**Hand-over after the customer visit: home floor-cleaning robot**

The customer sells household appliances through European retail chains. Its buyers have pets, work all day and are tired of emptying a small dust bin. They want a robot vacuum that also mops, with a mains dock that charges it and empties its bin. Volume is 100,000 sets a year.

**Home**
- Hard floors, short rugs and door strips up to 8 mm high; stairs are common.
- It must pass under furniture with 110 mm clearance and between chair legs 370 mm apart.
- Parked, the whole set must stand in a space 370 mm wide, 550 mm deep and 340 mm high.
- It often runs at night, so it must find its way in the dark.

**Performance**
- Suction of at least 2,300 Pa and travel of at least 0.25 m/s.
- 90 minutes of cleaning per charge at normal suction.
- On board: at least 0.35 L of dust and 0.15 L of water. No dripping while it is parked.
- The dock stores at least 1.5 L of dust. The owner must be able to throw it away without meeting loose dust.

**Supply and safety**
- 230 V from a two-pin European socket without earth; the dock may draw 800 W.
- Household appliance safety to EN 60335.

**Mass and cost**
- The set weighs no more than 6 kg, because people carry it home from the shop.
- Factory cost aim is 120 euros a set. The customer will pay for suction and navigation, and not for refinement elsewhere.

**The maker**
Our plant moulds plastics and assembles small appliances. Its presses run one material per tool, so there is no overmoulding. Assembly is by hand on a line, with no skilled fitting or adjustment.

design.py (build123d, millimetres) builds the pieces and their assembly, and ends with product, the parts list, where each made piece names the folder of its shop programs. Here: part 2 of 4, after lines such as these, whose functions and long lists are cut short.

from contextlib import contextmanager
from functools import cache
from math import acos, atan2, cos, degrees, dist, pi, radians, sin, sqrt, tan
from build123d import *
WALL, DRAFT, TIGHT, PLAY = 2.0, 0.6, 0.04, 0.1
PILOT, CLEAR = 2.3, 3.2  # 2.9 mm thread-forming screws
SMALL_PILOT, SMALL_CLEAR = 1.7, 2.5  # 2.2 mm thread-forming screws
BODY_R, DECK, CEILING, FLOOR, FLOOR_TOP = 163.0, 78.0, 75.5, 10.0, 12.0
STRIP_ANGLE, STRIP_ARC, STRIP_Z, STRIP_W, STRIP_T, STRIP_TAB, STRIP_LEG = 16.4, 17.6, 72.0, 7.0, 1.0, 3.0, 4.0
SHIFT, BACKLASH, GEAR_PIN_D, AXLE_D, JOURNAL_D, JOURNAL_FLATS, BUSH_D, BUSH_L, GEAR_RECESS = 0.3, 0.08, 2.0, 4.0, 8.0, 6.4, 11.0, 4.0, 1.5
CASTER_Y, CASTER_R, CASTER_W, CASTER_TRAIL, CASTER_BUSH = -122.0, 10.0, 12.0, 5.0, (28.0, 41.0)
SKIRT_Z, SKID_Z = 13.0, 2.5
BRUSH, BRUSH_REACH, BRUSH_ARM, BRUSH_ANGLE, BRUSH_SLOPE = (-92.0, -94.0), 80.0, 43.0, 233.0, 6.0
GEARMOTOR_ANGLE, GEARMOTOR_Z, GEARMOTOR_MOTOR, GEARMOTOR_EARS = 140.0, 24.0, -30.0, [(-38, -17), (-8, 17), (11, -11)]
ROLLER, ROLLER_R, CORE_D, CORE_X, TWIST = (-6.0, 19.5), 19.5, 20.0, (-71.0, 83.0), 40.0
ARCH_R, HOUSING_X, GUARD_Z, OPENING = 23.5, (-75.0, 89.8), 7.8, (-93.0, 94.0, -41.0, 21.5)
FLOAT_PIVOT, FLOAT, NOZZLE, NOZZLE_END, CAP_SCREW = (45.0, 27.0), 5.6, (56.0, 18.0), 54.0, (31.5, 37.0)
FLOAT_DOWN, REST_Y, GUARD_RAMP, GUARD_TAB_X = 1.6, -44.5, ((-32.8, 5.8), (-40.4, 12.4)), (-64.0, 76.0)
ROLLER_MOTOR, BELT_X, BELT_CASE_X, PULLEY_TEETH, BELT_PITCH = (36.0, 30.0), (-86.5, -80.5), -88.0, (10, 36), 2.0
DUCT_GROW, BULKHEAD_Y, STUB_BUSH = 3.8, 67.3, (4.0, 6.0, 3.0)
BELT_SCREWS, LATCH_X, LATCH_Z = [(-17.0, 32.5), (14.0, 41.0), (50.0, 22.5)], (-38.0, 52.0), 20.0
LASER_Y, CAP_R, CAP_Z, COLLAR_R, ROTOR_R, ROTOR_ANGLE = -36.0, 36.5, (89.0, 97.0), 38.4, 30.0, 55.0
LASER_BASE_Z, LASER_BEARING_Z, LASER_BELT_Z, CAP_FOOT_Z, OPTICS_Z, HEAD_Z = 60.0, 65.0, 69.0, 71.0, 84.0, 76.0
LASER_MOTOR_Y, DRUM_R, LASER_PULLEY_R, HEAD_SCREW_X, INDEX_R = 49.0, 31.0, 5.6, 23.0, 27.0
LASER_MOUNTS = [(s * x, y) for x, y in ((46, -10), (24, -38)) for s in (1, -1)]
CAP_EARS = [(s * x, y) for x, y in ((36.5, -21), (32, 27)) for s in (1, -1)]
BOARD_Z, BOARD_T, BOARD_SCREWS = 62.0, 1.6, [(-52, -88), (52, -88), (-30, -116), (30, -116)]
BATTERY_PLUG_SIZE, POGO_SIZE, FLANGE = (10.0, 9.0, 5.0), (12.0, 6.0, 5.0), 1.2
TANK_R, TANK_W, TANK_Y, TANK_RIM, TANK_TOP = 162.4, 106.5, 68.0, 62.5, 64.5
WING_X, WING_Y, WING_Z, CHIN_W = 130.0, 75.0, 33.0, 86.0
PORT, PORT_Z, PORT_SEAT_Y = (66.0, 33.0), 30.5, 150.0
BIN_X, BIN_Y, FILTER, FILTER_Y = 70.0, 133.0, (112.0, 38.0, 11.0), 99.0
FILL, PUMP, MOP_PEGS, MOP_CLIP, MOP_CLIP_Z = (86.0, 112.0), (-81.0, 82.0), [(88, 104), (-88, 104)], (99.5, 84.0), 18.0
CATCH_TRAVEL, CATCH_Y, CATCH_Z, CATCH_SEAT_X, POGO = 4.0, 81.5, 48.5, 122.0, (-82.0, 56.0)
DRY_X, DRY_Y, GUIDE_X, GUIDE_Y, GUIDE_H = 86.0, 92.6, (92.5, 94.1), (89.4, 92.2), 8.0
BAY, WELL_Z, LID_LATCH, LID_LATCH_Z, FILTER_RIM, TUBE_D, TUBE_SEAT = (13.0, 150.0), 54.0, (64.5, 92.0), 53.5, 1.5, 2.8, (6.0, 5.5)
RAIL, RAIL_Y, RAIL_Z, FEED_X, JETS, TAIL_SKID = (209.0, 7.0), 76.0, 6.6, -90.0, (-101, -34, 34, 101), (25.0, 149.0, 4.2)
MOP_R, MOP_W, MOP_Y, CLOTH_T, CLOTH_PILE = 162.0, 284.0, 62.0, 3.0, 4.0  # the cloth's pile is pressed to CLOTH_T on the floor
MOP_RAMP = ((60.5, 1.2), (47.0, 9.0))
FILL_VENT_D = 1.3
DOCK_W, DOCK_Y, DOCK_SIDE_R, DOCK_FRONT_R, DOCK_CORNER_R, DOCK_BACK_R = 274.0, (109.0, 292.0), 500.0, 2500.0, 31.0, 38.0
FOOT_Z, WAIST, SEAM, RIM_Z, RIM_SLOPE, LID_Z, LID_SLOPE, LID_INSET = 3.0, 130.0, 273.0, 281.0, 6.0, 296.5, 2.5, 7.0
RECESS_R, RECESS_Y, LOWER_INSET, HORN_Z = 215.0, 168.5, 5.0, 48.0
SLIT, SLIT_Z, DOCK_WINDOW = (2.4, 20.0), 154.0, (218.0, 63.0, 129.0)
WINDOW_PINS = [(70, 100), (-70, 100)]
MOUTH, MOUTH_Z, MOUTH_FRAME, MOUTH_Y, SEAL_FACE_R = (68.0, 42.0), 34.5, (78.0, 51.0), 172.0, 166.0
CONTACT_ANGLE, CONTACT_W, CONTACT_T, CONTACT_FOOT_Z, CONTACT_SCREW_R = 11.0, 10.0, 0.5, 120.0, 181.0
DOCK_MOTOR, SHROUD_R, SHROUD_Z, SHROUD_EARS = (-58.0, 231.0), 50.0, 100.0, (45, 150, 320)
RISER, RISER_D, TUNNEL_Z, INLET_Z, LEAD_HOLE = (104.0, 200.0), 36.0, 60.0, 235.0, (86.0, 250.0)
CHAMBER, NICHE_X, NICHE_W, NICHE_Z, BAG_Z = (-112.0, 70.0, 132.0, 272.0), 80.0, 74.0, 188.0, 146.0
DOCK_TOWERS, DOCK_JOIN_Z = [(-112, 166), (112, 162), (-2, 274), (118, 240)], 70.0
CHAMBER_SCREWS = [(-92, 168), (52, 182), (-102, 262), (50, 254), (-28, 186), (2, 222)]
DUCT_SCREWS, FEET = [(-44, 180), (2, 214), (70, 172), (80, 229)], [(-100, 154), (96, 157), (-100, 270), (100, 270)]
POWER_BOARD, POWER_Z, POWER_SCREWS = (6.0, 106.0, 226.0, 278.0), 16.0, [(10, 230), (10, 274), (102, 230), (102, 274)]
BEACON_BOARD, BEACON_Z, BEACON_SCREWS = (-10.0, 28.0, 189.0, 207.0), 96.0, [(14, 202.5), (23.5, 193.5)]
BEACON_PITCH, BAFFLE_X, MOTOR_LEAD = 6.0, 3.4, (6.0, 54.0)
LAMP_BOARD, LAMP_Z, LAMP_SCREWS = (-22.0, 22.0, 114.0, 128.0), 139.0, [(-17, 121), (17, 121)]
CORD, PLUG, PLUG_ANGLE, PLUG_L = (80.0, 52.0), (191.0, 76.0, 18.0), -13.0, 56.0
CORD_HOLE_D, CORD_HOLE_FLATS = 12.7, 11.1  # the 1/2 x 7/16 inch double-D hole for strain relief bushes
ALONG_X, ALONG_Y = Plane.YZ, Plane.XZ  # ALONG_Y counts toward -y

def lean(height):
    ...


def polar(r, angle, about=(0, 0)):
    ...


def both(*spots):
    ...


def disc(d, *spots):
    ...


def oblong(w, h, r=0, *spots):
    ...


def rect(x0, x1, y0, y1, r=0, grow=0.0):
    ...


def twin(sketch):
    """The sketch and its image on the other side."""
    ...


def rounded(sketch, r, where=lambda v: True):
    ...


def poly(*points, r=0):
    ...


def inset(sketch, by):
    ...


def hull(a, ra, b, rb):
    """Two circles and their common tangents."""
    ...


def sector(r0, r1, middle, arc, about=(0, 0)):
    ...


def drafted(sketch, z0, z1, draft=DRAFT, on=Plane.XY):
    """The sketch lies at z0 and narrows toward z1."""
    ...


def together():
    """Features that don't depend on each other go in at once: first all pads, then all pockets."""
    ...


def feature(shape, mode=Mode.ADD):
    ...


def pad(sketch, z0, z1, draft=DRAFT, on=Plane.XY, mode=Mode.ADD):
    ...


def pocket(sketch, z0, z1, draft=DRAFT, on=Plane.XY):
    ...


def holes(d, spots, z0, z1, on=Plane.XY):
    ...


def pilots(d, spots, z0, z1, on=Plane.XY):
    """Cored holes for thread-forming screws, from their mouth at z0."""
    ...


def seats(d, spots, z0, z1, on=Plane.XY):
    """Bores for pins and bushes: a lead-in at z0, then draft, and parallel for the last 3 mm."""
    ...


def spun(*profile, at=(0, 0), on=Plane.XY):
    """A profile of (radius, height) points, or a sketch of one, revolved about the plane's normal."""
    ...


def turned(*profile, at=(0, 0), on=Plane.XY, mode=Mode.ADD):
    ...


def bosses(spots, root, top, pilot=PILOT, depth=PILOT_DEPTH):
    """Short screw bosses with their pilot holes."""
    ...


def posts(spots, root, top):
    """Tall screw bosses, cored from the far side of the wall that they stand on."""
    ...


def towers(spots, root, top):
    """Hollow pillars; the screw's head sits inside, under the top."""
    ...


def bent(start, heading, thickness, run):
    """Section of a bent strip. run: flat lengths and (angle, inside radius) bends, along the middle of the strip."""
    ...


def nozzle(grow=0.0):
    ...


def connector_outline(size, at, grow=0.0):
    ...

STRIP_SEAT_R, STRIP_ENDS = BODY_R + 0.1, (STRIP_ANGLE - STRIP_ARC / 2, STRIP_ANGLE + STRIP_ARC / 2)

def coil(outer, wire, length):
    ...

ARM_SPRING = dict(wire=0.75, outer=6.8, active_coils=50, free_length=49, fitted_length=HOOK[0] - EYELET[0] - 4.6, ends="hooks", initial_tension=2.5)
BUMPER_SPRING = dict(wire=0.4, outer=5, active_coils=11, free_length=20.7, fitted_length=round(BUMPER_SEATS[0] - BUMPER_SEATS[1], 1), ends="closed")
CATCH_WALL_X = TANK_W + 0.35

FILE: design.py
CATCH_SPRING = dict(wire=0.45, outer=5, active_coils=11, free_length=20, fitted_length=round(CATCH_SEAT_X - CATCH_WALL_X, 2), ends="closed")


def make_arm_spring():
    return coil(ARM_SPRING["outer"], ARM_SPRING["wire"], ARM_SPRING["fitted_length"])


def make_bumper_spring():
    return coil(BUMPER_SPRING["outer"], BUMPER_SPRING["wire"], BUMPER_SPRING["fitted_length"])


def make_catch_spring():
    return coil(CATCH_SPRING["outer"], CATCH_SPRING["wire"], CATCH_SPRING["fitted_length"])


# ---------------------------------------------------------------- Caster and side brush

def make_caster_fork():
    top = CASTER_BUSH[0]
    with BuildPart() as p:
        turned((0, top), (4, top), (4, top - 0.6), (13, top - 0.6), (18, 22), (18.2, SKIRT_Z), (16.5, SKIRT_Z), (16.3, 21.3), (12.3, top - 2.4), (4, top - 2.4), (3.9, 21), (0, 21))
        # The cheeks are skids: they take over from the chassis' nose and lift the wheel onto a sill
        cheeks = drafted(twin(rect(CASTER_W / 2 + 0.1, CASTER_W / 2 + 2.5, -18, 18)), top - 1.5, SKID_Z)
        skid = drafted(poly((-20, top), (-20, 14), (-1, SKID_Z), (7, SKID_Z), (20, 16), (20, top)), -10, 10, 0, ALONG_X)
        add(cheeks & skid & spun((0, top - 1.5), (12.6, top - 1.5), (17.2, 21.6), (17.3, SKIRT_Z), (17.1, 0), (0, 0)))
        holes(4 - TIGHT, [(0, 0)], 20, top)
        holes(3 - TIGHT, [(CASTER_TRAIL, CASTER_R)], -9.5, 9.5, ALONG_X)
    return p.part


def make_caster_wheel():
    half = CASTER_W / 2
    with BuildPart() as p:
        with BuildSketch() as section:
            with BuildLine():
                ThreePointArc((CASTER_R - 1.5, -half + 0.4), (CASTER_R, 0), (CASTER_R - 1.5, half - 0.4))
                side = [(6.8, half - 0.4), (6.6, 1), (3.6, 1), (3.4, half), (1.6, half)]
                Polyline((CASTER_R - 1.5, half - 0.4), *side, *[(r, -z) for r, z in side[::-1]], (CASTER_R - 1.5, -half + 0.4))
            make_face()
        revolve(Plane.XZ * section.sketch, Axis.Z)
    return p.part


# Headed pins, knurled where plastic grips them: diameter, length, head diameter, head height
CASTER_STEM, CASTER_AXLE, AXLE, PIVOT_PIN, IDLE_PIN = (4, 20, 7.5, 1.6), (3, 17, 4, 1), (AXLE_D, 35.4, 6, 1), (3, 35.5, 4.6, 1), (3, 12, 4.4, 0.8)


def pin_profile(d, length, head, height):
    return [(0, -length), (d / 2 - 0.3, -length), (d / 2, 0.4 - length), (d / 2, 0), (head / 2, 0), (head / 2, height - 0.3), (head / 2 - 0.3, height), (0, height)]


def headed_pin(sizes):
    with BuildPart() as p:
        turned(*pin_profile(*sizes))
    return p.part


def make_caster_stem():
    return headed_pin(CASTER_STEM)


def make_caster_axle():
    return headed_pin(CASTER_AXLE)


def make_axle():
    return headed_pin(AXLE)


def make_pivot_pin():
    return headed_pin(PIVOT_PIN)


def make_idle_pin():
    return headed_pin(IDLE_PIN)


ARM_AXIS = Plane((0, 0, 7.6), x_dir=(0, 1, 0), z_dir=(cos(radians(BRUSH_SLOPE)), 0, -sin(radians(BRUSH_SLOPE))))


def make_side_brush():
    with BuildPart() as p:
        turned((0, 3.6), (4, 3.6), (11, 8.6), (11, 9.3), (5.2, 9.3), (5, 15), (0, 15))  # hub, bevelled to ride up an 8 mm edge
        arm = drafted(oblong(6.4, 3.8, 1.5), 5, BRUSH_ARM, 0, ARM_AXIS) - drafted(oblong(4, 1.8, 0.8), BRUSH_ARM + 1, BRUSH_ARM - 7, 0, ARM_AXIS)
        add([arm, Rot(0, 0, 180) * arm])
        pocket(oblong(5, 5), 15, 8, 0)
        holes(SMALL_CLEAR, [(0, 0)], 3, 9)
        holes(5, [(0, 0)], 3, 6)
    return p.part


def make_tuft():
    """As the floor bends it: left free, its tip stands 2 mm lower."""
    lying = lambda r, w, h: Plane((r, 0, h / 2), x_dir=(0, 1, 0), z_dir=(1, 0, 0)) * oblong(w, h, 1)
    with BuildPart() as p:
        pad(oblong(4.1, 1.9, 0.85), BRUSH_ARM - 7, BRUSH_ARM, 0, ARM_AXIS)
        loft([ARM_AXIS.offset(BRUSH_ARM) * oblong(4.1, 1.9, 0.85), lying((BRUSH_ARM + BRUSH_REACH) / 2, 7.6, 2.2), lying(BRUSH_REACH, 11, 2.4)], ruled=True)
    return p.part


def make_brush_gearcase():
    top = GEARMOTOR_Z + 6
    with BuildPart() as p:
        outline = hull((GEARMOTOR_MOTOR, 0), 14, (-11, 0), 15) + hull((-11, 0), 14.5, (0, 0), 14)
        pad(outline, GEARMOTOR_Z - 4, top, 0)
        pocket(poly((2, top), (6, top - 2.5), (20, top - 2.5), (20, top)), -20, 20, 0, ALONG_Y)
        pad(Sketch() + [hull(ear, 3.8, (ear[0] * 0.8, ear[1] * 0.6), 4) for ear in GEARMOTOR_EARS], GEARMOTOR_Z, GEARMOTOR_Z + 2, 0)
        pocket(disc(7, *GEARMOTOR_EARS), GEARMOTOR_Z, GEARMOTOR_Z - 5, 0)
        pocket(disc(7, *GEARMOTOR_EARS), GEARMOTOR_Z + 2, top + 1, 0)
        holes(CLEAR, GEARMOTOR_EARS, GEARMOTOR_Z, top)
        pad(disc(32, (GEARMOTOR_MOTOR, 0)), top, top + 15, 0)
        holes(8.1, [(0, 0)], GEARMOTOR_Z - 4, GEARMOTOR_Z + 1)
    return p.part


def make_brush_motor_cap():
    low = GEARMOTOR_Z + 21
    with BuildPart() as p:
        turned((0, low), (16, low), (16, low + 2.2), (15.4, low + 2.8), (4.2, low + 2.8), (3.8, low + 4.8), (1, low + 4.8), (1, low + 5.6), (0, low + 5.6))
        for a in (-30, -5, 70, 150, 175, 245):
            pocket(Rot(0, 0, a) * rect(13.6, 17, -1.5, 1.5), low + 0.8, low + 3, 0)
        pocket(sector(5.2, 6.2, 30, 45) + sector(5.2, 6.2, 210, 45), low + 1.8, low + 3, 0)
        pad(oblong(2, 0.8, 0, (0, 10.5), (0, -10.5)), low + 2.8, low + 5.5, 0)
    return p.part


def make_brush_shaft():
    with BuildPart() as p:
        pad(disc(8), 15, GEARMOTOR_Z + 0.9, 0)
        pad(oblong(5, 5), 8, 15, 0)
        holes(SMALL_PILOT, [(0, 0)], 8, 15)
    return p.part


# ---------------------------------------------------------------- Roller module

ROLLER_AT = ALONG_X.location * Pos(*ROLLER)
CORE_MID, BLADE_HALF = sum(CORE_X) / 2, (CORE_X[1] - CORE_X[0]) / 2 - 2
PULLEY_R = [n * BELT_PITCH / (2 * pi) - 0.25 for n in PULLEY_TEETH]  # GT2 belt
REST_Z = FLOOR_TOP + (FLOAT_PIVOT[0] - REST_Y) * tan(radians(FLOAT_DOWN))
BELT_ANGLE, DRIVE_X, ROLLER_TILT = 14.0, CORE_X[0] - 2.2, 9.0
STUB_X = BELT_CASE_X + 0.8
ROLLER_MOTOR_SCREWS = [polar(8, BELT_ANGLE + a, ROLLER_MOTOR) for a in (90, -90)]


def arch(r):
    y, z = ROLLER
    with BuildSketch() as s:
        with BuildLine():
            ThreePointArc((y + r, z), (y, z + r), (y - r, z))
            Polyline((y - r, z), (y - r - 0.2, GUARD_Z), (y + r + 0.2, GUARD_Z), (y + r, z))
        make_face()
    return s.sketch


def roller_room():
    return drafted(arch(ARCH_R - WALL), -80, 95, 0, ALONG_X) & drafted(rect(-90, HOUSING_X[1] - WALL, -40, 40), GUARD_Z, 50)


def throat():
    return drafted(nozzle(-1.8), -NOZZLE_END, 0, on=ALONG_Y)


def bearing_slot():
    return drafted(hull(ROLLER, 4.1, (ROLLER[0], 0), 4.4), 85, 95, 0, ALONG_X)


def make_roller_housing():
    y = ROLLER[0]
    with BuildPart() as p:
        pad(arch(ARCH_R), HOUSING_X[0], 95, 0, ALONG_X)
        pad(rect(-90, HOUSING_X[1], -40, 40), GUARD_Z, 50, mode=Mode.INTERSECT)
        pad(rect(-27.5, 27.5, 5, y + ARCH_R + 0.9), FLOAT_PIVOT[1] - 2, GUARD_Z)
        pad(nozzle(), -5, -NOZZLE_END, 0, ALONG_Y)
        pad(disc(4, FLOAT_PIVOT), -34.5, 34.5, 0, ALONG_X)  # pivots
        pad(disc(6, FLOAT_PIVOT), -29.3, 29.3, 0, ALONG_X)
        pad(oblong(10, 2 * ARCH_R + 3.2, 0, *[(x, y) for x in LATCH_X]), GUARD_Z, LATCH_Z)  # lugs for the guard's latches
        pad(oblong(1.4, 2 * ARCH_R + 5.8, 0, *[(x + s * 4.8, y) for x in LATCH_X for s in (1, -1)]), GUARD_Z, FLOOR_TOP + 2)  # cheeks beside them
        pad(rect(-8, 8, y - ARCH_R - 0.6, y), GUARD_Z, REST_Z)
        pad(rect(-8, 8, REST_Y, y, 2), REST_Z, REST_Z + 2.4, 0)  # the module's weight presses the brush into the floor; this tab stops it 1.4 lower
        add([roller_room(), throat()], mode=Mode.SUBTRACT)
        add(bearing_slot(), mode=Mode.SUBTRACT)
    return p.part


def belt_room(grow=0.0):
    return hull(ROLLER, PULLEY_R[1] + 1.9 + grow, ROLLER_MOTOR, 11.6 + grow)


def make_belt_case():
    x = HOUSING_X[0]
    with BuildPart() as p:
        pad(arch(ARCH_R) + disc(29, ROLLER_MOTOR) + belt_room(1.8) + disc(7.4, *BELT_SCREWS), x, x - WALL, 0, ALONG_X)
        pad(belt_room(1.58) + disc(6.6, *BELT_SCREWS), x - WALL, BELT_CASE_X, 1, ALONG_X)
        pocket(belt_room(), BELT_CASE_X, x - WALL, 1, ALONG_X)
        pad(disc(BUSH_D + 4, ROLLER), x - WALL, x - BUSH_L, 1, ALONG_X)
        pad(sector(ARCH_R - WALL - 1.3, ARCH_R - WALL - 0.1, 90, 170, ROLLER), x, x + 1.5, 0, ALONG_X)  # locates in the housing
        seats(BUSH_D - 0.1, [ROLLER], x, x - BUSH_L, ALONG_X)
        for spot, r in zip([ROLLER_MOTOR, *ROLLER_MOTOR_SCREWS], (5.1, 1.35, 1.35)):  # slots that set the belt's tension
            pocket(hull(polar(-0.4, BELT_ANGLE, spot), r, polar(0.4, BELT_ANGLE, spot), r), x, x - WALL, 0, ALONG_X)
        pilots(SMALL_PILOT, BELT_SCREWS, BELT_CASE_X, x - 1.5, ALONG_X)
    return p.part


def make_belt_cover():
    with BuildPart() as p:
        pad(belt_room(1.4) + disc(6.4, *BELT_SCREWS), BELT_CASE_X, BELT_CASE_X - 1.6, 0, ALONG_X)
        bore, outside, length = STUB_BUSH
        pad(disc(outside + 4, ROLLER), STUB_X, STUB_X - length - 1, 0, ALONG_X)
        seats(outside - 0.06, [ROLLER], STUB_X, STUB_X - length, ALONG_X)
        holes(bore + 0.6, [ROLLER], STUB_X, STUB_X - length - 1, ALONG_X)
        holes(SMALL_CLEAR, BELT_SCREWS, BELT_CASE_X, BELT_CASE_X - 2, ALONG_X)
    return p.part


def pulley_teeth(k):
    return disc(2 * PULLEY_R[k]) - disc(1.2, *[polar(PULLEY_R[k] - 0.15, 360 * i / PULLEY_TEETH[k]) for i in range(PULLEY_TEETH[k])])


def make_motor_pulley():
    with BuildPart() as p:
        pad(pulley_teeth(0), BELT_X[0] - 0.2, BELT_X[1] + 0.2, 0)
        pad(disc(8.4), BELT_X[0] - 1.2, BELT_X[0] - 0.2, 0)
        holes(2.3 - TIGHT, [(0, 0)], BELT_X[0] - 2, BELT_X[1] + 1)
    return p.part


def make_roller_pulley():
    flange = HOUSING_X[0] - BUSH_L - 0.2
    with BuildPart() as p:
        pad(pulley_teeth(1), BELT_X[0] - 0.2, BELT_X[1] + 0.2, 0)
        pad(disc(2 * PULLEY_R[1] + 2.4), BELT_X[1] + 0.2, flange, 0)
        pocket(disc(17.5), BELT_X[0] - 0.2, flange - WALL)
        pad(disc(7), flange - WALL, BELT_CASE_X + 1)
        pad(disc(STUB_BUSH[0] - 0.06), BELT_CASE_X + 1, STUB_X - STUB_BUSH[2], 0)
        pad(disc(JOURNAL_D - 0.08), flange, DRIVE_X, 0)
        pad(oblong(5.6, 5.6), DRIVE_X, DRIVE_X + 1.2, 0)  # square drive
        pad(oblong(5.6, 5.6), DRIVE_X + 1.2, DRIVE_X + 4.2, ROLLER_TILT)  # tapered, so that the roller can swing off it
        pocket(disc(2.6), DRIVE_X + 4.2, BELT_CASE_X + 2.5, 0.5)
    return p.part


def make_roller_belt():
    with BuildPart() as p:
        loop = lambda grow: hull(ROLLER, PULLEY_R[1] + grow, ROLLER_MOTOR, PULLEY_R[0] + grow)
        pad(loop(0.8) - loop(0), *BELT_X, 0, ALONG_X)  # teeth left off
    return p.part


def make_roller_core():
    with BuildPart() as p:
        pad(disc(CORE_D) - disc(CORE_D - 2 * WALL), *CORE_X, 0)
    return p.part


def roller_end(hub):
    """Flange and hollow plug; the flange's outer face is at z = 0."""
    plug = CORE_D / 2 - WALL - 0.04
    with BuildPart() as p:
        turned((0, 0), (11.5, 0), (11.5, 2), (plug, 2), (plug, 4.8), (plug - 0.4, 9), (plug - 1.7, 9), (plug - 1.9, 2), (hub + 0.1, 2), (hub, 9), (0, 9))
    return p.part


def make_drive_end():
    with BuildPart() as p:
        add(roller_end(4.8))
        pocket(oblong(5.8, 5.8), 0, 7.2, 0.5)
    return p.part


def make_idle_end():
    with BuildPart() as p:
        add(roller_end(3.4))
        holes(3 - TIGHT, [(0, 0)], 0, 7.5)
    return p.part


def make_idle_bearing():
    with BuildPart() as p:
        turned((1.58, 0), (8, 0), (8, 1.7), (4, 1.7), (4, 4.6), (1.58, 4.6))
    return p.part


def chevron(section, half):
    """The section twisted one way and back, about the roller's middle."""
    start = Pos(0, 0, CORE_MID) * Rot(0, 0, -TWIST / 2) * section.face()
    return [Solid.extrude_linear_with_rotation(start, (0, 0, CORE_MID), (0, 0, s * half), s * TWIST * half / BLADE_HALF) for s in (1, -1)]


def make_roller_blades():
    with BuildPart() as p:
        pad(disc(CORE_D + 2.4), CORE_MID - BLADE_HALF - 1, CORE_MID + BLADE_HALF + 1, 0)
        for a in (0, 180):
            add(chevron(Rot(0, 0, a) * rect(CORE_D / 2, sqrt(ROLLER_R ** 2 - 0.7 ** 2), -0.7, 0.7), BLADE_HALF - 1))
            add(chevron(Rot(0, 0, a + 90) * rect(CORE_D / 2 - 2, CORE_D / 2 + 3, -1.4, 1.4), BLADE_HALF - 5.7), mode=Mode.SUBTRACT)  # slots for the bristles
        holes(CORE_D - 0.3, [(0, 0)], *CORE_X)
    return p.part


def make_bristle_row():
    with BuildPart() as p:
        tip = sqrt(ROLLER_R ** 2 - 2 ** 2)
        add(chevron(poly((CORE_D / 2 + 0.02, -1), (tip, -2), (tip, 2), (CORE_D / 2 + 0.02, 1)), BLADE_HALF - 6))
    return p.part


def make_roller_guard():
    y, low, arm = ROLLER[0], GUARD_Z - WALL, ARCH_R + 1.8
    with BuildPart() as p:
        (heel, _), (toe, high) = GUARD_RAMP
        tabs = [rect(x - 7, x + 7, 20, 30, 2) for x in GUARD_TAB_X]  # a fingertip behind either peels the guard off
        pad(rect(HOUSING_X[0] + 0.3, HOUSING_X[1] + 1.5, heel - 0.6, 25.5, 2) + tabs, GUARD_Z, low, 20)
        # Ramp that lifts the module over a sill; its toe stays above the chassis' floor
        pad(poly(*GUARD_RAMP, (toe, high + 0.8), (toe + 1.2, high + 1), (heel + 0.05, GUARD_Z), (heel + 0.8, GUARD_Z), (heel + 0.8, low)), HOUSING_X[0] + 3, HOUSING_X[1] - 1.2, 0, ALONG_X)
        pocket(rect(CORE_X[0] + 1, CORE_X[1] - 1, y - 16.5, y + 16.5, 2), low, GUARD_Z, 0)
        for x in LATCH_X:
            for s in (1, -1):
                pocket(rect(x - 4.2, x + 4.2, y + s * (arm - 2), y + s * (arm + 0.02)), low, GUARD_Z, 0)
                hook = [(arm, GUARD_Z - 1), (arm + 1.6, GUARD_Z - 1), (arm + 1.3, LATCH_Z + 4), (arm + 0.3, LATCH_Z + 4), (arm - 1.08, LATCH_Z + 1.2), (arm - 1.1, LATCH_Z + 0.8),
                        (arm - 0.15, LATCH_Z - 0.15)]  # the barb slopes, so a pull takes the guard off
                add(drafted(poly(*[(y + s * a, b) for a, b in hook]), x - 5, x + 5, 0, ALONG_X) & drafted(rect(x - 4, x + 4, -50, 50), low, 30))
        pad(rect(HOUSING_X[1] - WALL, HOUSING_X[1], y - 3.8, y + 3.8), GUARD_Z, ROLLER[1] - 4.1)  # holds the idle bearing up
    return p.part


SCRAPER = [(12, 5.8), (19, 5.8), (19, 4.8), (13.4, 4.8), (15.4, 0.4), (14.6, 0), (12, 4.8)]


def make_scraper():
    with BuildPart() as p:
        pad(poly(*SCRAPER), CORE_X[0] + 10, CORE_X[1] - 2, 0, ALONG_X)
    return p.part


def make_pivot_cap():
    reach = FLOAT_PIVOT[0] - CAP_SCREW[1]
    with BuildPart() as p:
        pad(disc(6) + rect(-2, 2, 0, reach + 4.4), 0, 2, 0)
        pad(rect(-2, 2, reach - 3.8, reach + 3.8), 2, 3.9, 0)
        holes(4.3, [(reach, 0)], -3, 3, ALONG_X)
        holes(SMALL_CLEAR, [(0, 0)], 0, 2)
    return p.part


def make_inlet_duct():
    """A sleeve with a thin lip, in which the nozzle rocks as the roller floats."""
    mouth = NOZZLE_END - 3.5
    with BuildPart() as p:
        pad(nozzle(DUCT_GROW), -mouth, 0.4 - BULKHEAD_Y, 0, ALONG_Y)
        pocket(nozzle(DUCT_GROW - 1.6), -mouth - 0.9, -70, 0, ALONG_Y)
        pocket(nozzle(-0.2), -45, -70, 0, ALONG_Y)
    return p.part


def make_inlet_seal():
    with BuildPart() as p:
        pad(oblong(NOZZLE[0] + 12, NOZZLE[1] + 12, 20) - oblong(NOZZLE[0] + 5, NOZZLE[1] + 5, 20), 0, 1.5, 0)
    return p.part


# ---------------------------------------------------------------- Laser turret, about its own axis

def make_laser_base():
    low, top = LASER_BASE_Z, LASER_BASE_Z + WALL
    with BuildPart() as p:
        pad(hull((0, 0), 37, (0, LASER_MOTOR_Y), 15) + [hull(ear, 4.5, (ear[0] * 0.6, ear[1] * 0.6), 8) for ear in LASER_MOUNTS + CAP_EARS], low, top, 0)
        turned((0, top), (11.6, top), (11.5, LASER_BEARING_Z), (9.98, LASER_BEARING_Z), (9.98 - lean(6.5), LASER_BEARING_Z + 6.5), (9.6, LASER_BEARING_Z + 7), (0, LASER_BEARING_Z + 7))  # 6804 seat
        turned((0, low), (8.6, low), (8.4, 67), (6, 67), (6, 68.5), (8.05, 68.5), (8.05, 71), (8.5, 73), (0, 73), mode=Mode.SUBTRACT)
        bosses(CAP_EARS, top, CAP_FOOT_Z, SMALL_PILOT, 8)
        holes(CLEAR, LASER_MOUNTS, low, top)
        holes(6.4, [(0, LASER_MOTOR_Y)], low, top)
        holes(2.4, [(INDEX_R, 0)], low, top)
        holes(2.2, both((8.5, LASER_MOTOR_Y)), low, top)
    return p.part


def make_laser_platter():
    z, seat = LASER_BEARING_Z, 16.02
    with BuildPart() as p:
        turned((seat + 0.4, z), (18, z), (18.1, z + 1), (DRUM_R + 1.5, z + 1), (DRUM_R + 1.5, z + 2.5), (DRUM_R + 0.02, z + 2.5), (DRUM_R - 0.02, z + 5.5), (29.2, z + 5.5), (29.2, z + 2.8), (18.1, z + 2.8), (17.9, z + 9.4),
               (8.05, z + 9.4), (8.05, z + 7.6), (14.5, z + 7.6), (14.5, z + 7), (seat, z + 7), (seat + lean(6.6), z + 0.4))  # 6804 seat
        pad(Sketch() + [sector(INDEX_R - 0.6, INDEX_R + 0.6, 24 * k, 12 if k else 6) for k in range(15)], z + 1, z - 1.5, 0)  # index teeth
        bosses(both((HEAD_SCREW_X, 0)), z + 2.8, HEAD_Z, SMALL_PILOT, 7.5)
    return p.part


OPTICS = [(10, 8.0), (-10, 6.0)]  # lens and laser: offset, diameter


def make_laser_rotor():
    z, top = LASER_BEARING_Z + 5.5, CAP_Z[1] - 4
    with BuildPart() as p:
        turned((0, top), (ROTOR_R - 1, top), (ROTOR_R, top - 1), (ROTOR_R + 0.25, z + 1.5), (DRUM_R + 1.5, z + 1.5), (DRUM_R + 1.5, z), (29.1, z), (29.1, z - 2.2),
               (28.2, z - 2.2), (27.9, top - 1.8), (0, top - 1.8))
        for x, d in OPTICS:
            holes(d, [(x, OPTICS_Z)], 20, 35, ALONG_Y)
    return p.part


def cap_windows():
    """The three openings between the cap's posts."""
    gaps = (disc(2 * COLLAR_R - 3) - disc(60)) - [Rot(0, 0, a) * rect(-2.1, 2.1, -45, 0) for a in (0, 120, 240)]
    return drafted(gaps, CAP_FOOT_Z - 1, CAP_Z[0])


def make_turret_cap():
    low, top = CAP_Z
    with BuildPart() as p:
        turned((0, top - 0.3), (30, top - 0.3), (30.3, top), (32, top), (CAP_R - 0.5, top - 1.2), (CAP_R - 0.1, top - 2), (CAP_R, low), (CAP_R + 0.1, DECK + 1.4), (COLLAR_R - 0.1, DECK + 1.4), (COLLAR_R, CAP_FOOT_Z),
               (34.2, CAP_FOOT_Z), (33.9, top - 3.2), (31, top - 2.2), (0, top - 2.2))
        pad(Sketch() + [hull(ear, 3.4, (ear[0] * 0.85, ear[1] * 0.85), 4.5) for ear in CAP_EARS] - disc(2 * COLLAR_R - 1.5), CAP_FOOT_Z, CAP_FOOT_Z + 1.8, 0)
        add(cap_windows(), mode=Mode.SUBTRACT)
        holes(SMALL_CLEAR, CAP_EARS, CAP_FOOT_Z, CAP_FOOT_Z + 2)
    return p.part


def make_laser_pulley():
    r = LASER_PULLEY_R
    with BuildPart() as p:
        turned((1 - TIGHT / 2, -2), (r + 1.4, -2), (r + 1.4, -1.2), (r, -0.75), (r, 0.75), (r + 1.4, 1.2), (r + 1.4, 2), (1 - TIGHT / 2, 2))
    return p.part


def make_laser_belt():
    with BuildPart() as p:
        loop = lambda grow: hull((0, 0), DRUM_R + grow, (0, LASER_MOTOR_Y), LASER_PULLEY_R + grow)
        pad(loop(1.2) - loop(0), LASER_BELT_Z - 0.6, LASER_BELT_Z + 0.6, 0)
    return p.part


def make_laser_head():
    with BuildPart() as p:
        pad(disc(54) & oblong(60, 42), HEAD_Z, HEAD_Z + 1.2, 0)
        pad(rect(-16, 16, -16, 6, 2), HEAD_Z + 1.2, OPTICS_Z + 5, 0)
        for x, d in OPTICS:
            pad(disc(d - 0.5, (x, OPTICS_Z)), 16, 23, 0, ALONG_Y)
        holes(SMALL_CLEAR, both((HEAD_SCREW_X, 0)), HEAD_Z, HEAD_Z + 2)
    return p.part


def make_index_sensor():
    with BuildPart() as p:
        pad(oblong(6, 4), 0, 3.6, 0)
        pocket(oblong(2.4, 5), 1.1, 4, 0)
    return p.part


# ---------------------------------------------------------------- Tank and mop

def bin_outline(grow=0.0):
    return rounded(rect(-BIN_X, BIN_X, TANK_Y + WALL, BIN_Y, 0, grow), 22 + grow, lambda v: v.Y > 100)


def bay_outline(grow=0.0):
    """Room behind the bin for the finger well of its lid."""
    return rect(-BAY[0], BAY[0], BIN_Y - 8, BAY[1], 3 + grow, grow)


def tank_outline():
    return disc(2 * TANK_R) & (rect(-TANK_W, TANK_W, TANK_Y, 170) + rect(-WING_X, WING_X, WING_Y, 170))


def tank_hull(wall):
    """Outside of the tank, or with a wall its inside: sloping under the rim, but for the chin below the port."""
    low, r = FLOOR + wall, TANK_R - wall
    with BuildPart() as p:
        turned((0, low), (142 - wall / 3, low), (r - 0.45, 22 + wall / 2), (r, TANK_RIM), (0, TANK_RIM))
        add(spun((0, low), (r - 0.7, low), (r - 0.5, 25), (0, 25)) & drafted(rect(-CHIN_W / 2, CHIN_W / 2, 100, 175, 0, -wall), 25, FLOOR))
        pad(rect(-TANK_W, TANK_W, TANK_Y, 180, 0, -wall), TANK_RIM, FLOOR - 1, mode=Mode.INTERSECT)
    return p.part


def port_sleeve(grow=0.0):
    return drafted(oblong(PORT[0] + 2 * grow, PORT[1] + 2 * grow, 3 + grow, (0, PORT_Z)), -TANK_R - 1, -BIN_Y + 1, on=ALONG_Y)

def catch_rooms():
    """Finger pockets, the rooms that the catches slide in, and the slots for their bolts and guide tongues."""
    finger = rect(TANK_W + 0.15, 127.6, CATCH_Y + 8.6, 140)
    room = rect(TANK_W + 0.15, WING_X - 1.9, WING_Y + 1.9, CATCH_Y + 6.9) + rect(TANK_W + 0.15, 115, 80, 100)
    return (drafted(twin(finger + room), TANK_RIM, WING_Z + WALL), drafted(twin(rect(126, 135, WING_Y + 2.1, CATCH_Y + 3.7)), TANK_RIM, CATCH_Z - 5.3),
            drafted(twin(rect(GUIDE_X[0] - 2, TANK_W + 2, GUIDE_Y[0] - 0.3, DRY_Y)), TANK_RIM, CATCH_Z - GUIDE_H / 2 - 0.5))


def rail_outline(grow=0.0):
    return oblong(RAIL[0] + 2 * grow, RAIL[1] + 2 * grow, RAIL[1], (0, RAIL_Y))


def make_tank():
    with BuildPart() as water:
        add(tank_hull(WALL))
        pocket(bin_outline(2.6) + bay_outline(2.2) + rect(-TANK_W, -BIN_X, TANK_Y, DRY_Y + WALL) + rect(DRY_X - WALL, TANK_W, TANK_Y, DRY_Y + WALL), FLOOR, TANK_RIM + 1)
        pocket(disc(9.6, *MOP_PEGS), FLOOR, FLOOR + 7)
        pocket(twin(rect(34.5, 36.5, 154, 165) + rect(95, 97, 124, 135)), FLOOR, TANK_RIM - 8)  # stiffening ribs
    with BuildPart() as wings:
        pad(disc(2 * TANK_R) & twin(rect(TANK_W - 1.5, WING_X, WING_Y, 170)), TANK_RIM, WING_Z)
        pocket(poly((WING_Y - 1, WING_Z - 1), (WING_Y + 3.2, WING_Z - 1), (WING_Y - 1, WING_Z + 3.2)), -140, 140, 0, ALONG_X)  # leads in over the chassis
    with BuildPart() as p:
        add([tank_hull(0), wings.part])
        add(water.part, mode=Mode.SUBTRACT)
        with together():
            pocket(bin_outline() + bay_outline(), TANK_RIM, FLOOR_TOP)  # dust bin
            # Dry rooms for the pump, the catches' tongues and the mop's clips
            rooms = [(-GUIDE_X[0], -BIN_X - 1.6), (DRY_X, GUIDE_X[0]), (GUIDE_X[1], TANK_W - WALL), (WALL - TANK_W, -GUIDE_X[1])]
            pocket(Sketch() + [rect(*room, TANK_Y + WALL, DRY_Y) for room in rooms], TANK_RIM, FLOOR_TOP)
            pocket(oblong(2.4, 6.6, 0, *both((MOP_CLIP[0] - 0.4, MOP_CLIP[1]))), FLOOR - 1, FLOOR_TOP, 0)
            for room in catch_rooms():
                feature(room, Mode.SUBTRACT)
            # Emptying port, inlet, pump connector and water ways
            feature(port_sleeve(), Mode.SUBTRACT)
            pocket(nozzle(), -TANK_Y + 1, -TANK_Y - 4, 0, ALONG_Y)
            pocket(connector_outline(POGO_SIZE, POGO), -TANK_Y + 1, -TANK_Y - 5, 0, ALONG_Y)
            pocket(connector_outline(POGO_SIZE, POGO, FLANGE), -TANK_Y + 1, -TANK_Y - 1.1, 0, ALONG_Y)
            holes(6.2, MOP_PEGS, FLOOR, FLOOR + 5)
            pocket(rail_outline(0.1), FLOOR - 1, FLOOR + 0.5, 0)
            holes(TUBE_D - 0.2, [(FEED_X, RAIL_Y)], FLOOR - 1, FLOOR_TOP)  # grips the pump's outlet tube
            pocket(oblong(TUBE_SEAT[0], 6, 0, (PUMP[0], DRY_Y + 1)), TANK_RIM, TANK_RIM - TUBE_SEAT[1])
        pad(oblong(1.3, 8, 0, *both((MOP_CLIP[0] + 1.45, MOP_CLIP[1]))), FLOOR_TOP, MOP_CLIP_Z)  # ledges for the mop's clips
        # Skids that carry the tail when the tank is full and the mop is off
        x, y, z = TAIL_SKID
        add(drafted(poly((y - 12, FLOOR), (y - 2, z), (y + 2, z), (y + 3.5, FLOOR)), -30, 30, 0, ALONG_X) & drafted(oblong(1.8, 40, 0, *both((x, y))), FLOOR, 0))
    return p.part


def make_water_rail():
    """A gallery under the tank, from which the pump drives four jets across the cloth."""
    with BuildPart() as p:
        pad(rail_outline(), FLOOR + 0.5, RAIL_Z)
        pocket(rail_outline(-1.6), FLOOR + 0.5, RAIL_Z + 1.5)
        holes(1, [(x, RAIL_Y) for x in JETS], RAIL_Z, FLOOR)
    return p.part


def make_tube_seal():
    """Shuts the water room round the pump's suction tube; the tank's top squeezes it into its seat."""
    (w, h), top = TUBE_SEAT, TANK_RIM + 0.3
    with BuildPart() as p:
        pad(rect(PUMP[0] - w / 2 - 0.3, PUMP[0] + w / 2 + 0.3, top - h - 0.6, top), -DRY_Y, -DRY_Y - WALL, 0, ALONG_Y)
        for y in (DRY_Y - 1.1, DRY_Y + WALL - 0.1):  # a flange on each side of the wall
            pad(rect(PUMP[0] - w / 2 - 1.3, PUMP[0] + w / 2 + 1.3, top - h - 1.6, top), -y, -y - 1.2, 0, ALONG_Y)
        holes(TUBE_D - 0.2, [(PUMP[0], TANK_RIM - h / 2)], 2 - DRY_Y, -DRY_Y - 4, ALONG_Y)
    return p.part


INLET_FLAP_AT = Plane((0, TANK_Y + WALL + lean(TANK_RIM - FLOAT_PIVOT[1]), FLOAT_PIVOT[1]), x_dir=(1, 0, 0), z_dir=(0, *polar(1, DRAFT)))


def make_inlet_flap():
    """Hangs over the bin's inlet by its top strip, and keeps the dirt in when the fan stops."""
    with BuildPart() as p:
        pad(oblong(NOZZLE[0] + 6, NOZZLE[1] + 10, 2, (0, -2.5)), 0, 0.5, 0, INLET_FLAP_AT)
    return p.part


def plug_outline(grow=0.0, at=(0, 0)):
    """The fill plug's head with its pull tab."""
    return hull(at, 8.2 + grow, (at[0], at[1] + 10), 3.5 + grow)


def make_tank_top():
    with BuildPart() as p:
        pad(tank_outline(), TANK_RIM, TANK_TOP, 0)
        pad(bin_outline(-0.2) + bay_outline(-0.2) + plug_outline(3.2, FILL), TANK_RIM, TANK_RIM - WALL, 0)
        pocket(bin_outline(-2.2) + plug_outline(1.2, FILL), TANK_TOP, TANK_RIM, 0)
        pocket(bin_outline(-5.5) + disc(12, FILL), TANK_RIM, TANK_RIM - WALL, 0)
        pocket(poly((TANK_Y, TANK_TOP - 1.2), (TANK_Y + 3.5, TANK_TOP), (TANK_Y, TANK_TOP)), -120, 120, 0, ALONG_X)  # leads in under the seal
        # Finger well under the lid's tab, and keepers for its latches
        well = lambda grow: rect(2.4 - BAY[0], BAY[0] - 2.4, BIN_Y - 3.8, BAY[1] - 2.2, 1 + grow, grow)
        pad(well(1.5), TANK_RIM - WALL, WELL_Z)
        pocket(well(0), TANK_TOP, WELL_Z + 1.6)
        pad(twin(rect(LID_LATCH[0], LID_LATCH[0] + 1.8, LID_LATCH[1] - 7, LID_LATCH[1] + 7)), TANK_RIM - WALL, LID_LATCH_Z)
    return p.part


def filter_pocket(grow=0.0):
    return drafted(oblong(FILTER[0] + 2.4 + 2 * grow, FILTER[1] + 2.4 + 2 * grow, 1 + grow, (0, FILTER_Y)), TANK_TOP, TANK_TOP - FILTER[2] - grow)


def make_bin_lid():
    """The filter drops in from above onto a grille; two latches hold the lid, and a finger under its tab frees them."""
    (w, h, depth), (x, y), z = FILTER, LID_LATCH, LID_LATCH_Z
    with BuildPart() as p:
        pad(bin_outline(-2.5) + rect(3 - BAY[0], BAY[0] - 3, BIN_Y - 5, BIN_Y + 1.5, 1.5), TANK_RIM, TANK_TOP, 0)
        add(filter_pocket(1.6))
        add(filter_pocket(), mode=Mode.SUBTRACT)
        pocket(oblong(w / 3 - 4, h / 2 - 3, 2, *[(i * (w / 3 - 1), FILTER_Y + j * (h / 4 - 0.5)) for i in (-1, 0, 1) for j in (-1, 1)]), TANK_TOP - depth, TANK_TOP - depth - 2, 0)
        hook = [(-1.6, TANK_RIM + 0.5), (-0.2, TANK_RIM + 0.5), (-0.3, z + 0.25), (0.7, z - 0.55), (0.7, z - 1), (-0.6, z - 3.5), (-1.4, z - 3.5)]
        for s in (1, -1):
            add(drafted(poly(*[(s * (x + a), b) for a, b in hook][::s]), -y - 6, -y + 6, 0, ALONG_Y) & drafted(rect(-80, 80, y - 4.5, y + 4.5), TANK_TOP, z - 5))
    return p.part


def make_filter_rim():
    w, h, depth = FILTER
    with BuildPart() as p:
        pad(oblong(w + 2 * FILTER_RIM, h + 2 * FILTER_RIM, FILTER_RIM) - oblong(w, h), 1, depth, 0)
    return p.part


def make_filter():
    w, h, depth = FILTER
    with BuildPart() as p:
        pad(oblong(w, h) - oblong(w - 3, h - 3), 0, depth, 0)
        folds = [(-w / 2 + 1 + k * (w - 2) / 28, 1 + (depth - 2.6) * (k % 2)) for k in range(29)]
        pad(poly(*folds, *[(x, z + 0.8) for x, z in folds[::-1]]), -h / 2 + 1, h / 2 - 1, 0, ALONG_Y)
    return p.part


def make_fill_plug():
    with BuildPart() as p:
        turned((0, 0.8), (8, 0.8), (8, 0), (6.2, 0), (6.2, -3.4), (5.4, -4.5), (4.2, -4.5), (4.2, 0), (0, 0))
        pad(plug_outline(), 0.8, 1.8, 0)
        holes(FILL_VENT_D, [(0, 0)], 0, 1.8)  # lets air follow the water that is pumped out
    return p.part


FLAP_STUDS = both((18, PORT_Z + 11))


def make_port_tunnel():
    with BuildPart() as p:
        add(port_sleeve(-0.03))
        pad(disc(2 * TANK_R - 0.6), FLOOR, TANK_RIM, 0, mode=Mode.INTERSECT)
        pocket(oblong(PORT[0] - 3.6, PORT[1] - 3.6, 1.5, (0, PORT_Z)), -TANK_R - 1, -PORT_SEAT_Y, on=ALONG_Y)
        pocket(oblong(PORT[0] - 4, PORT[1] - 4, 1.5, (0, PORT_Z)), -BIN_Y + 1, -PORT_SEAT_Y + WALL, on=ALONG_Y)
        pocket(oblong(50, 17, 2, (0, PORT_Z - 3)) + disc(3, *FLAP_STUDS), -PORT_SEAT_Y, -PORT_SEAT_Y + WALL, 0, ALONG_Y)
    return p.part


def make_port_flap():
    with BuildPart() as p:
        pad(oblong(56, 26.5, 2, (0, PORT_Z + 0.5)), -PORT_SEAT_Y, -PORT_SEAT_Y - 1.6, 0, ALONG_Y)
        pocket(oblong(60, 1.6, 0, (0, PORT_Z + 7.5)), -PORT_SEAT_Y - 1.6, -PORT_SEAT_Y - 0.7, 0, ALONG_Y)  # hinge line
        for stud in FLAP_STUDS:  # barbed, and pulled through
            turned((0, 0), (1.6, 0), (1.6, WALL), (2, WALL + 0.4), (1.1, 4.4), (0, 4.4), at=stud, on=ALONG_Y.offset(-PORT_SEAT_Y))
    return p.part


def make_tank_catch():
    """About the height of its spring, for the left side; the right one is turned over."""
    paddle, tall = TANK_W + 0.45 + CATCH_TRAVEL, 26.6
    with BuildPart() as p:
        frame = rect(paddle, paddle + 2.2, CATCH_Y + 4.9, 112) + rect(paddle, WING_X - 2.15, CATCH_Y + 4.9, CATCH_Y + 6.6) + rect(CATCH_SEAT_X, CATCH_SEAT_X + 2.2, WING_Y + 2.4, CATCH_Y + 5.5)
        front, back = WING_Y + 2.5, CATCH_Y + 3.4  # the ramp starts inside the tank's wall
        bolt = poly((CATCH_SEAT_X + 1, front), (WING_X - 1, front), (WING_X + 3.6, back - 0.6), (WING_X + 3.6, back), (CATCH_SEAT_X + 1, back))
        tongue = rect(GUIDE_X[0] - 0.5, paddle + 1, *GUIDE_Y)  # with the bolt it makes a guide 37 long, so that the catch can't cock
        for s in (1, -1):
            pad(frame, 0, s * tall / 2)
            pad(bolt, 0, s * 5)
            pad(tongue, 0, s * GUIDE_H / 2)
            pocket(poly((CATCH_SEAT_X + 2.3, front + 1.9), (WING_X - 2, front + 1.9), (WING_X + 0.5, back - 1.9), (CATCH_SEAT_X + 2.3, back - 1.9)), s * 5, s * 1)
        pad(disc(3.4, (CATCH_Y, 0)), CATCH_SEAT_X + 1, CATCH_SEAT_X - 7, on=ALONG_X)
    return p.part


def mop_outline(by=0.0):
    return rounded(disc(2 * (MOP_R - by)) & rect(-MOP_W / 2, MOP_W / 2, MOP_Y, 180, 0, -by), 8 - by)


def make_mop_plate():
    top = CLOTH_T + WALL
    with BuildPart() as p:
        pad(mop_outline(), CLOTH_T, top, 0)
        pad(mop_outline(), top, top + 2.2, 12)
        pocket(mop_outline(3.6), top + 2.2, top, 8)
        pad(disc(10, *MOP_PEGS), top, FLOOR)
        pad(disc(6, *MOP_PEGS), FLOOR, FLOOR + 1, 0)
        pad(disc(6, *MOP_PEGS), FLOOR + 1, FLOOR + 4.6, 12)  # tapered, so that the plate peels off
        pocket(disc(6.4, *MOP_PEGS), CLOTH_T, FLOOR - WALL)
        pocket(disc(2.6, *MOP_PEGS), FLOOR - WALL, FLOOR + 2.6)
        pad(twin(rect(136, 138.2, 76, 82)), top, 18)  # guide fins under the flanks
        # Rests before and behind the clips, holes under the jets, slots for the skids, and a ramp that takes a sill ahead of the cloth
        pad(rect(-18, 18, 138, 140) + twin(rect(50, 80, TANK_Y + 1.4, TANK_Y + 3.2)), top, FLOOR)
        holes(5, [(x, RAIL_Y) for x in JETS], CLOTH_T, top)
        pocket(oblong(4, 11, 1, *both((TAIL_SKID[0], TAIL_SKID[1] - 0.8))), CLOTH_T, top, 0)
        (heel, low), (toe, high) = MOP_RAMP
        pad(poly(*MOP_RAMP, (toe, high + 0.6), (toe + 2.6, high + 0.6), (heel - 1.5, top - 0.9), (MOP_Y + 1, top - 0.9), (MOP_Y + 1, CLOTH_T), (MOP_Y + 0.3, CLOTH_T), (MOP_Y + 0.2, low)),
            9 - MOP_W / 2, MOP_W / 2 - 9, 0, ALONG_X)
        # Clips that snap through the tank's floor
        x, y = MOP_CLIP
        hook = [(-0.8, top - 1), (0.6, top - 1), (0.76, MOP_CLIP_Z - 0.04), (1.5, MOP_CLIP_Z + 0.4), (1.49, MOP_CLIP_Z + 1), (0.3, MOP_CLIP_Z + 3.8), (-0.55, MOP_CLIP_Z + 3.8)]
        pocket(twin(rect(x + 0.58, x + 2.4, y - 3.2, y + 3.2)), CLOTH_T, top, 0)
        for s in (1, -1):
            add(drafted(poly(*[(s * (x + a), b) for a, b in hook][::s]), -y - 4, -y + 4, 0, ALONG_Y) & drafted(rect(-120, 120, y - 3, y + 3), CLOTH_T, MOP_CLIP_Z + 5))
    return p.part


def make_mop_cloth():
    with BuildPart() as p:
        pad(mop_outline(0.5), 0, CLOTH_PILE, 0)
    return p.part


def make_pump():
    with BuildPart() as p:
        pad(oblong(14, 19.2, 3), 0, 16, 0)
        pad(disc(15) & oblong(12, 16), 16, 36, 0)
    return p.part


# ---------------------------------------------------------------- Dock

RECESS_AT = (0, RECESS_Y - RECESS_R)
FOOT_TOP = FOOT_Z + 2.4
SHROUD_FEET = [polar(32, a, DOCK_MOTOR) for a in (0, 120, 240)]
SHROUD_SCREWS = [polar(SHROUD_R + 4, a) for a in SHROUD_EARS]
CONTACT_PLACES = [Rot(0, 0, s * CONTACT_ANGLE) for s in (1, -1)]
CONTACT_SCREWS = [polar(CONTACT_SCREW_R, 90 + s * CONTACT_ANGLE) for s in (1, -1)]
CONTACT_HOLES = both((167 * sin(radians(CONTACT_ANGLE)), STRIP_Z))
BAG_SWITCH, COLLAR_X, COLLAR_Z = (NICHE_X - 4.2, RISER[1]), (73.0, 76.7), NICHE_Z + 7.5


def dock_sides(by):
    left, right = (Pos(s * (DOCK_SIDE_R - DOCK_W / 2), sum(DOCK_Y) / 2 + 4) * Rot(0, 0, 90) * disc(2 * (DOCK_SIDE_R - by)) for s in (1, -1))
    return left & right


def dock_outline(by=0.0):
    """Plan of the tower: bowed front and sides, flat back."""
    front, back = DOCK_Y
    shape = rect(-200, 200, 50, back - by) & disc(2 * (DOCK_FRONT_R - by), (0, front + DOCK_FRONT_R)) & dock_sides(by)
    return rounded(rounded(shape, DOCK_BACK_R - by, lambda v: v.Y > 200), DOCK_CORNER_R - by, lambda v: v.Y < 200)


def horns(by=0.0):
    shape = poly((84 + by, 170), (84 + by, 100), (138 - by, 80), (136 - by, 135), (128 - by, 170)) - disc(2 * (166 + by))
    return twin(rounded(shape, 5 - by, lambda v: v.X > 120 and v.Y < 140))


def lower_plan(by=0.0):
    """Plan of the lower housing at its foot, hollowed in front for the robot."""
    by -= lean(WAIST - FOOT_Z)
    shape = rect(-200, 200, 90, DOCK_Y[1] - LOWER_INSET - by) & dock_sides(LOWER_INSET + by)
    shape = rounded(shape - disc(2 * (RECESS_R + by), RECESS_AT), DOCK_BACK_R - LOWER_INSET - by, lambda v: v.Y > 250)
    return rounded(shape, 12 - by, lambda v: v.Y < 150)


def mouth(grow=0.0):
    return oblong(MOUTH[0] + 2 * grow, MOUTH[1] + 2 * grow, 6 + grow, (0, MOUTH_Z))


def tunnel_outline(by=0.0):
    return inset(poly((-39, MOUTH_Y), (39, MOUTH_Y), (52, 179), (126, 179), (126, 221), (22, 221), (-8, 196), (-39, 179), r=4), by)


def duct_cover_outline(grow=0.0):
    return inset(tunnel_outline(0.01), -0.6 - grow) + [hull(ear, 4 + grow, root, 4.2 + grow) for ear, root in zip(DUCT_SCREWS, ((-33, 177), (11, 204), (70, 186), (80, 215)))]


def make_dock_foot():
    ledge = FOOT_Z + 1.8
    with BuildPart() as p:
        pad(lower_plan(2.7) + horns(WALL + 0.4), FOOT_Z, FOOT_TOP, 0)
        pad(duct_cover_outline(1.8) & lower_plan(2.9), FOOT_TOP, ledge + WALL, 0)
        pad(tunnel_outline(0.01), FOOT_TOP, TUNNEL_Z)  # duct from the mouth to the riser
        pad(disc(RISER_D + 4, RISER), TUNNEL_Z, TUNNEL_Z + 3, 0)
        with together():
            pocket(duct_cover_outline(), FOOT_Z, ledge, 0)
            pocket(tunnel_outline(WALL), ledge, TUNNEL_Z - WALL)
            holes(RISER_D + 0.2, [RISER], TUNNEL_Z, TUNNEL_Z + 3)
            holes(RISER_D - 4, [RISER], TUNNEL_Z - 3, TUNNEL_Z)
            pocket(mouth(), -MOUTH_Y + 1, -MOUTH_Y - 3.2, 0, ALONG_Y)
            pad(disc(5, *DUCT_SCREWS), ledge + WALL, ledge + 8)
            pilots(SMALL_PILOT, DUCT_SCREWS, ledge, ledge + 6.5)
            towers(DOCK_TOWERS, FOOT_TOP, DOCK_JOIN_Z)
            bosses(POWER_SCREWS + SHROUD_FEET, FOOT_TOP, POWER_Z, depth=10.5)
    return p.part


def make_duct_cover():
    with BuildPart() as p:
        pad(duct_cover_outline(-0.2), FOOT_Z, FOOT_Z + 1.8, 0)
        holes(SMALL_CLEAR, DUCT_SCREWS, FOOT_Z, FOOT_Z + 2)
    return p.part


def dock_front_openings():
    """Mouth, contacts, the beacon's three windows and the holes for the window's pins."""
    low, high = BEACON_Z - 9, BEACON_Z + 1
    beacon = rect(1.1 - BAFFLE_X, BAFFLE_X - 1.1, low, high, 1) + twin(rect(BAFFLE_X + 1.1, 16, low, high, 2))
    return mouth(0.3) + oblong(14, 10, 2, *CONTACT_HOLES) + beacon + disc(3.3, *WINDOW_PINS)


def cord_hole():
    return disc(CORD_HOLE_D, CORD) & oblong(CORD_HOLE_FLATS, 2 * CORD_HOLE_D, 0, CORD)


def dock_back_openings():
    """Exhaust slots and cord."""
    return oblong(3, 56, 3, *[(DOCK_MOTOR[0] + 7 * k, 58) for k in range(-4, 7)]) + cord_hole()


def make_lower_housing():
    deck = WAIST - WALL
    with BuildPart() as p:
        pad(lower_plan(), FOOT_Z, WAIST)
        pad(horns(), FOOT_Z, HORN_Z, 3)
        pocket(lower_plan(2.4), FOOT_Z, deck)
        pocket(horns(WALL), FOOT_Z, HORN_Z - WALL, 2)
        with together():
            pocket(dock_front_openings(), -150, -173, 0, ALONG_Y)
            pocket(dock_back_openings(), -295, -278, 0, ALONG_Y)
            # Deck
            holes(RISER_D + 1, [RISER], deck, WAIST)
            holes(61, [DOCK_MOTOR], deck, WAIST)
            holes(14, [LEAD_HOLE], deck, WAIST)
            pad(twin(rect(BAFFLE_X - 1.1, BAFFLE_X + 1.1, RECESS_Y + 0.5, BEACON_BOARD[2] - 0.8)), deck, BEACON_Z - 10)  # baffles that part the beams into left, middle and right
            posts(DOCK_TOWERS, deck, DOCK_JOIN_Z)
            posts(BEACON_SCREWS, deck, BEACON_Z + BOARD_T)
            bosses(CONTACT_SCREWS, deck, CONTACT_FOOT_Z, depth=8)
            pad(disc(6.2, *CHAMBER_SCREWS), deck, WAIST - 12)
            pilots(PILOT, CHAMBER_SCREWS, WAIST, WAIST - 10)
    return p.part


def recess_wall(r0, r1, z0, z1):
    """A shell that follows the drafted wall of the recess; r is measured out from the wall, toward the robot."""
    at = lambda r, z: (RECESS_R - lean(WAIST - z) - r, z)
    return spun(at(r0, z0), at(r1, z0), at(r1, z1), at(r0, z1), at=RECESS_AT)


def make_dock_window():
    w, low, high = DOCK_WINDOW
    with BuildPart() as p:
        add(recess_wall(0.05, 1.65, low, high))
        pad(rect(-w / 2, w / 2, low, high, 4), -100, -180, 0, ALONG_Y, Mode.INTERSECT)
        arch = poly((-25, low - 0.5), (25, low - 0.5), (17, low + 3.5), (-17, low + 3.5))
        pocket(oblong(14, 10, 3, *CONTACT_HOLES) + arch, -150, -175, 0, ALONG_Y)
        wall = RECESS_AT[1] + sqrt(RECESS_R ** 2 - WINDOW_PINS[0][0] ** 2)
        pad(disc(2.8, *WINDOW_PINS), 1.3 - wall, -2 - wall, on=ALONG_Y)
    return p.part


def make_port_seal():
    with BuildPart() as p:
        pad(oblong(*MOUTH_FRAME, 9, (0, MOUTH_Z)), -150, -170, 0, ALONG_Y)
        add(recess_wall(0.02, 20, 0, 70), mode=Mode.INTERSECT)
        pad(mouth(), -160, -MOUTH_Y - 2.8, 0, ALONG_Y)
        pocket(mouth(-WALL), -150, -180, 0, ALONG_Y)
        holes(2 * SEAL_FACE_R, [(0, 0)], 0, 70)
        # A thin lip follows the tank, and folds under it
        add(drafted(mouth(1.5) - mouth(0.9), -150, -170, 0, ALONG_Y) & drafted(disc(2 * SEAL_FACE_R + 1) - disc(2 * TANK_R - 2.2), 0, 70, 0))
    return p.part


CONTACT_LEG_R, CONTACT_TIP_R, CONTACT_BEND_R = 174.5, STRIP_SEAT_R + STRIP_T - 0.25, 1.5
CONTACT_FREE = 2.2  # degrees by which the leg stands further out while the robot is away: 0.7 N on each strip
CONTACT_MID = CONTACT_BEND_R + CONTACT_T / 2
CONTACT_RUN = [CONTACT_SCREW_R + 5 - CONTACT_LEG_R - CONTACT_MID, (90, CONTACT_BEND_R), CONTACT_FOOT_Z - CONTACT_T / 2 - STRIP_Z - 3 - 2 * CONTACT_MID, (-90, CONTACT_BEND_R),
               CONTACT_LEG_R - CONTACT_TIP_R - CONTACT_T / 2 - 2 * CONTACT_MID, (90, CONTACT_BEND_R), 6 - 2 * CONTACT_MID, (90, CONTACT_BEND_R), 5]


def make_dock_contact():
    with BuildPart() as p:
        pad(bent((CONTACT_SCREW_R + 5, CONTACT_FOOT_Z - CONTACT_T / 2), 180, CONTACT_T, CONTACT_RUN), -CONTACT_W / 2, CONTACT_W / 2, 0, ALONG_X)
        holes(CLEAR, [(0, CONTACT_SCREW_R)], CONTACT_FOOT_Z - 1, CONTACT_FOOT_Z + 1)
    return p.part


def make_upper_housing():
    floor = WAIST + WALL
    with BuildPart() as p:
        pad(dock_outline(), SEAM, WAIST)
        fillet(p.edges().group_by(Axis.Z)[0], 1.5)
        pocket(dock_outline(2.4), SEAM, floor)
        pocket(oblong(*SLIT, 3, (0, SLIT_Z)), -105, -116, 0, ALONG_Y)
        holes(RISER_D + 1, [RISER], WAIST, floor)
        holes(61, [DOCK_MOTOR], WAIST, floor)
        holes(14, [LEAD_HOLE], WAIST, floor)
        holes(CLEAR, CHAMBER_SCREWS, WAIST, floor)
        bosses(LAMP_SCREWS, floor, LAMP_Z, SMALL_PILOT, 6.5)
    return p.part


def make_light_guide():
    face = DOCK_Y[0] + lean(SEAM - SLIT_Z)
    with BuildPart() as p:
        pad(oblong(SLIT[0] - PLAY, SLIT[1] - PLAY, 3, (0, SLIT_Z)), -face - 2.6, -face, 0, ALONG_Y)
        pad(oblong(6, SLIT[1] + 3, 1, (0, SLIT_Z)), -face - 2.6, -face - 5.6, 0, ALONG_Y)
    return p.part


def chamber_outline(grow=0.0):
    return rect(*CHAMBER, 22 + grow, grow)


def niche_outline(grow=0.0):
    return rect(CHAMBER[1] - 10, NICHE_X, RISER[1] - NICHE_W / 2, RISER[1] + NICHE_W / 2, 1 + grow, grow)


def above(height, slope):
    """All that lies over a plane which rises toward the back."""
    rise = tan(radians(slope))
    return drafted(poly((100, height - 18 * rise), (300, height + 182 * rise), (300, 340), (100, 340)), -150, 150, 0, ALONG_X)
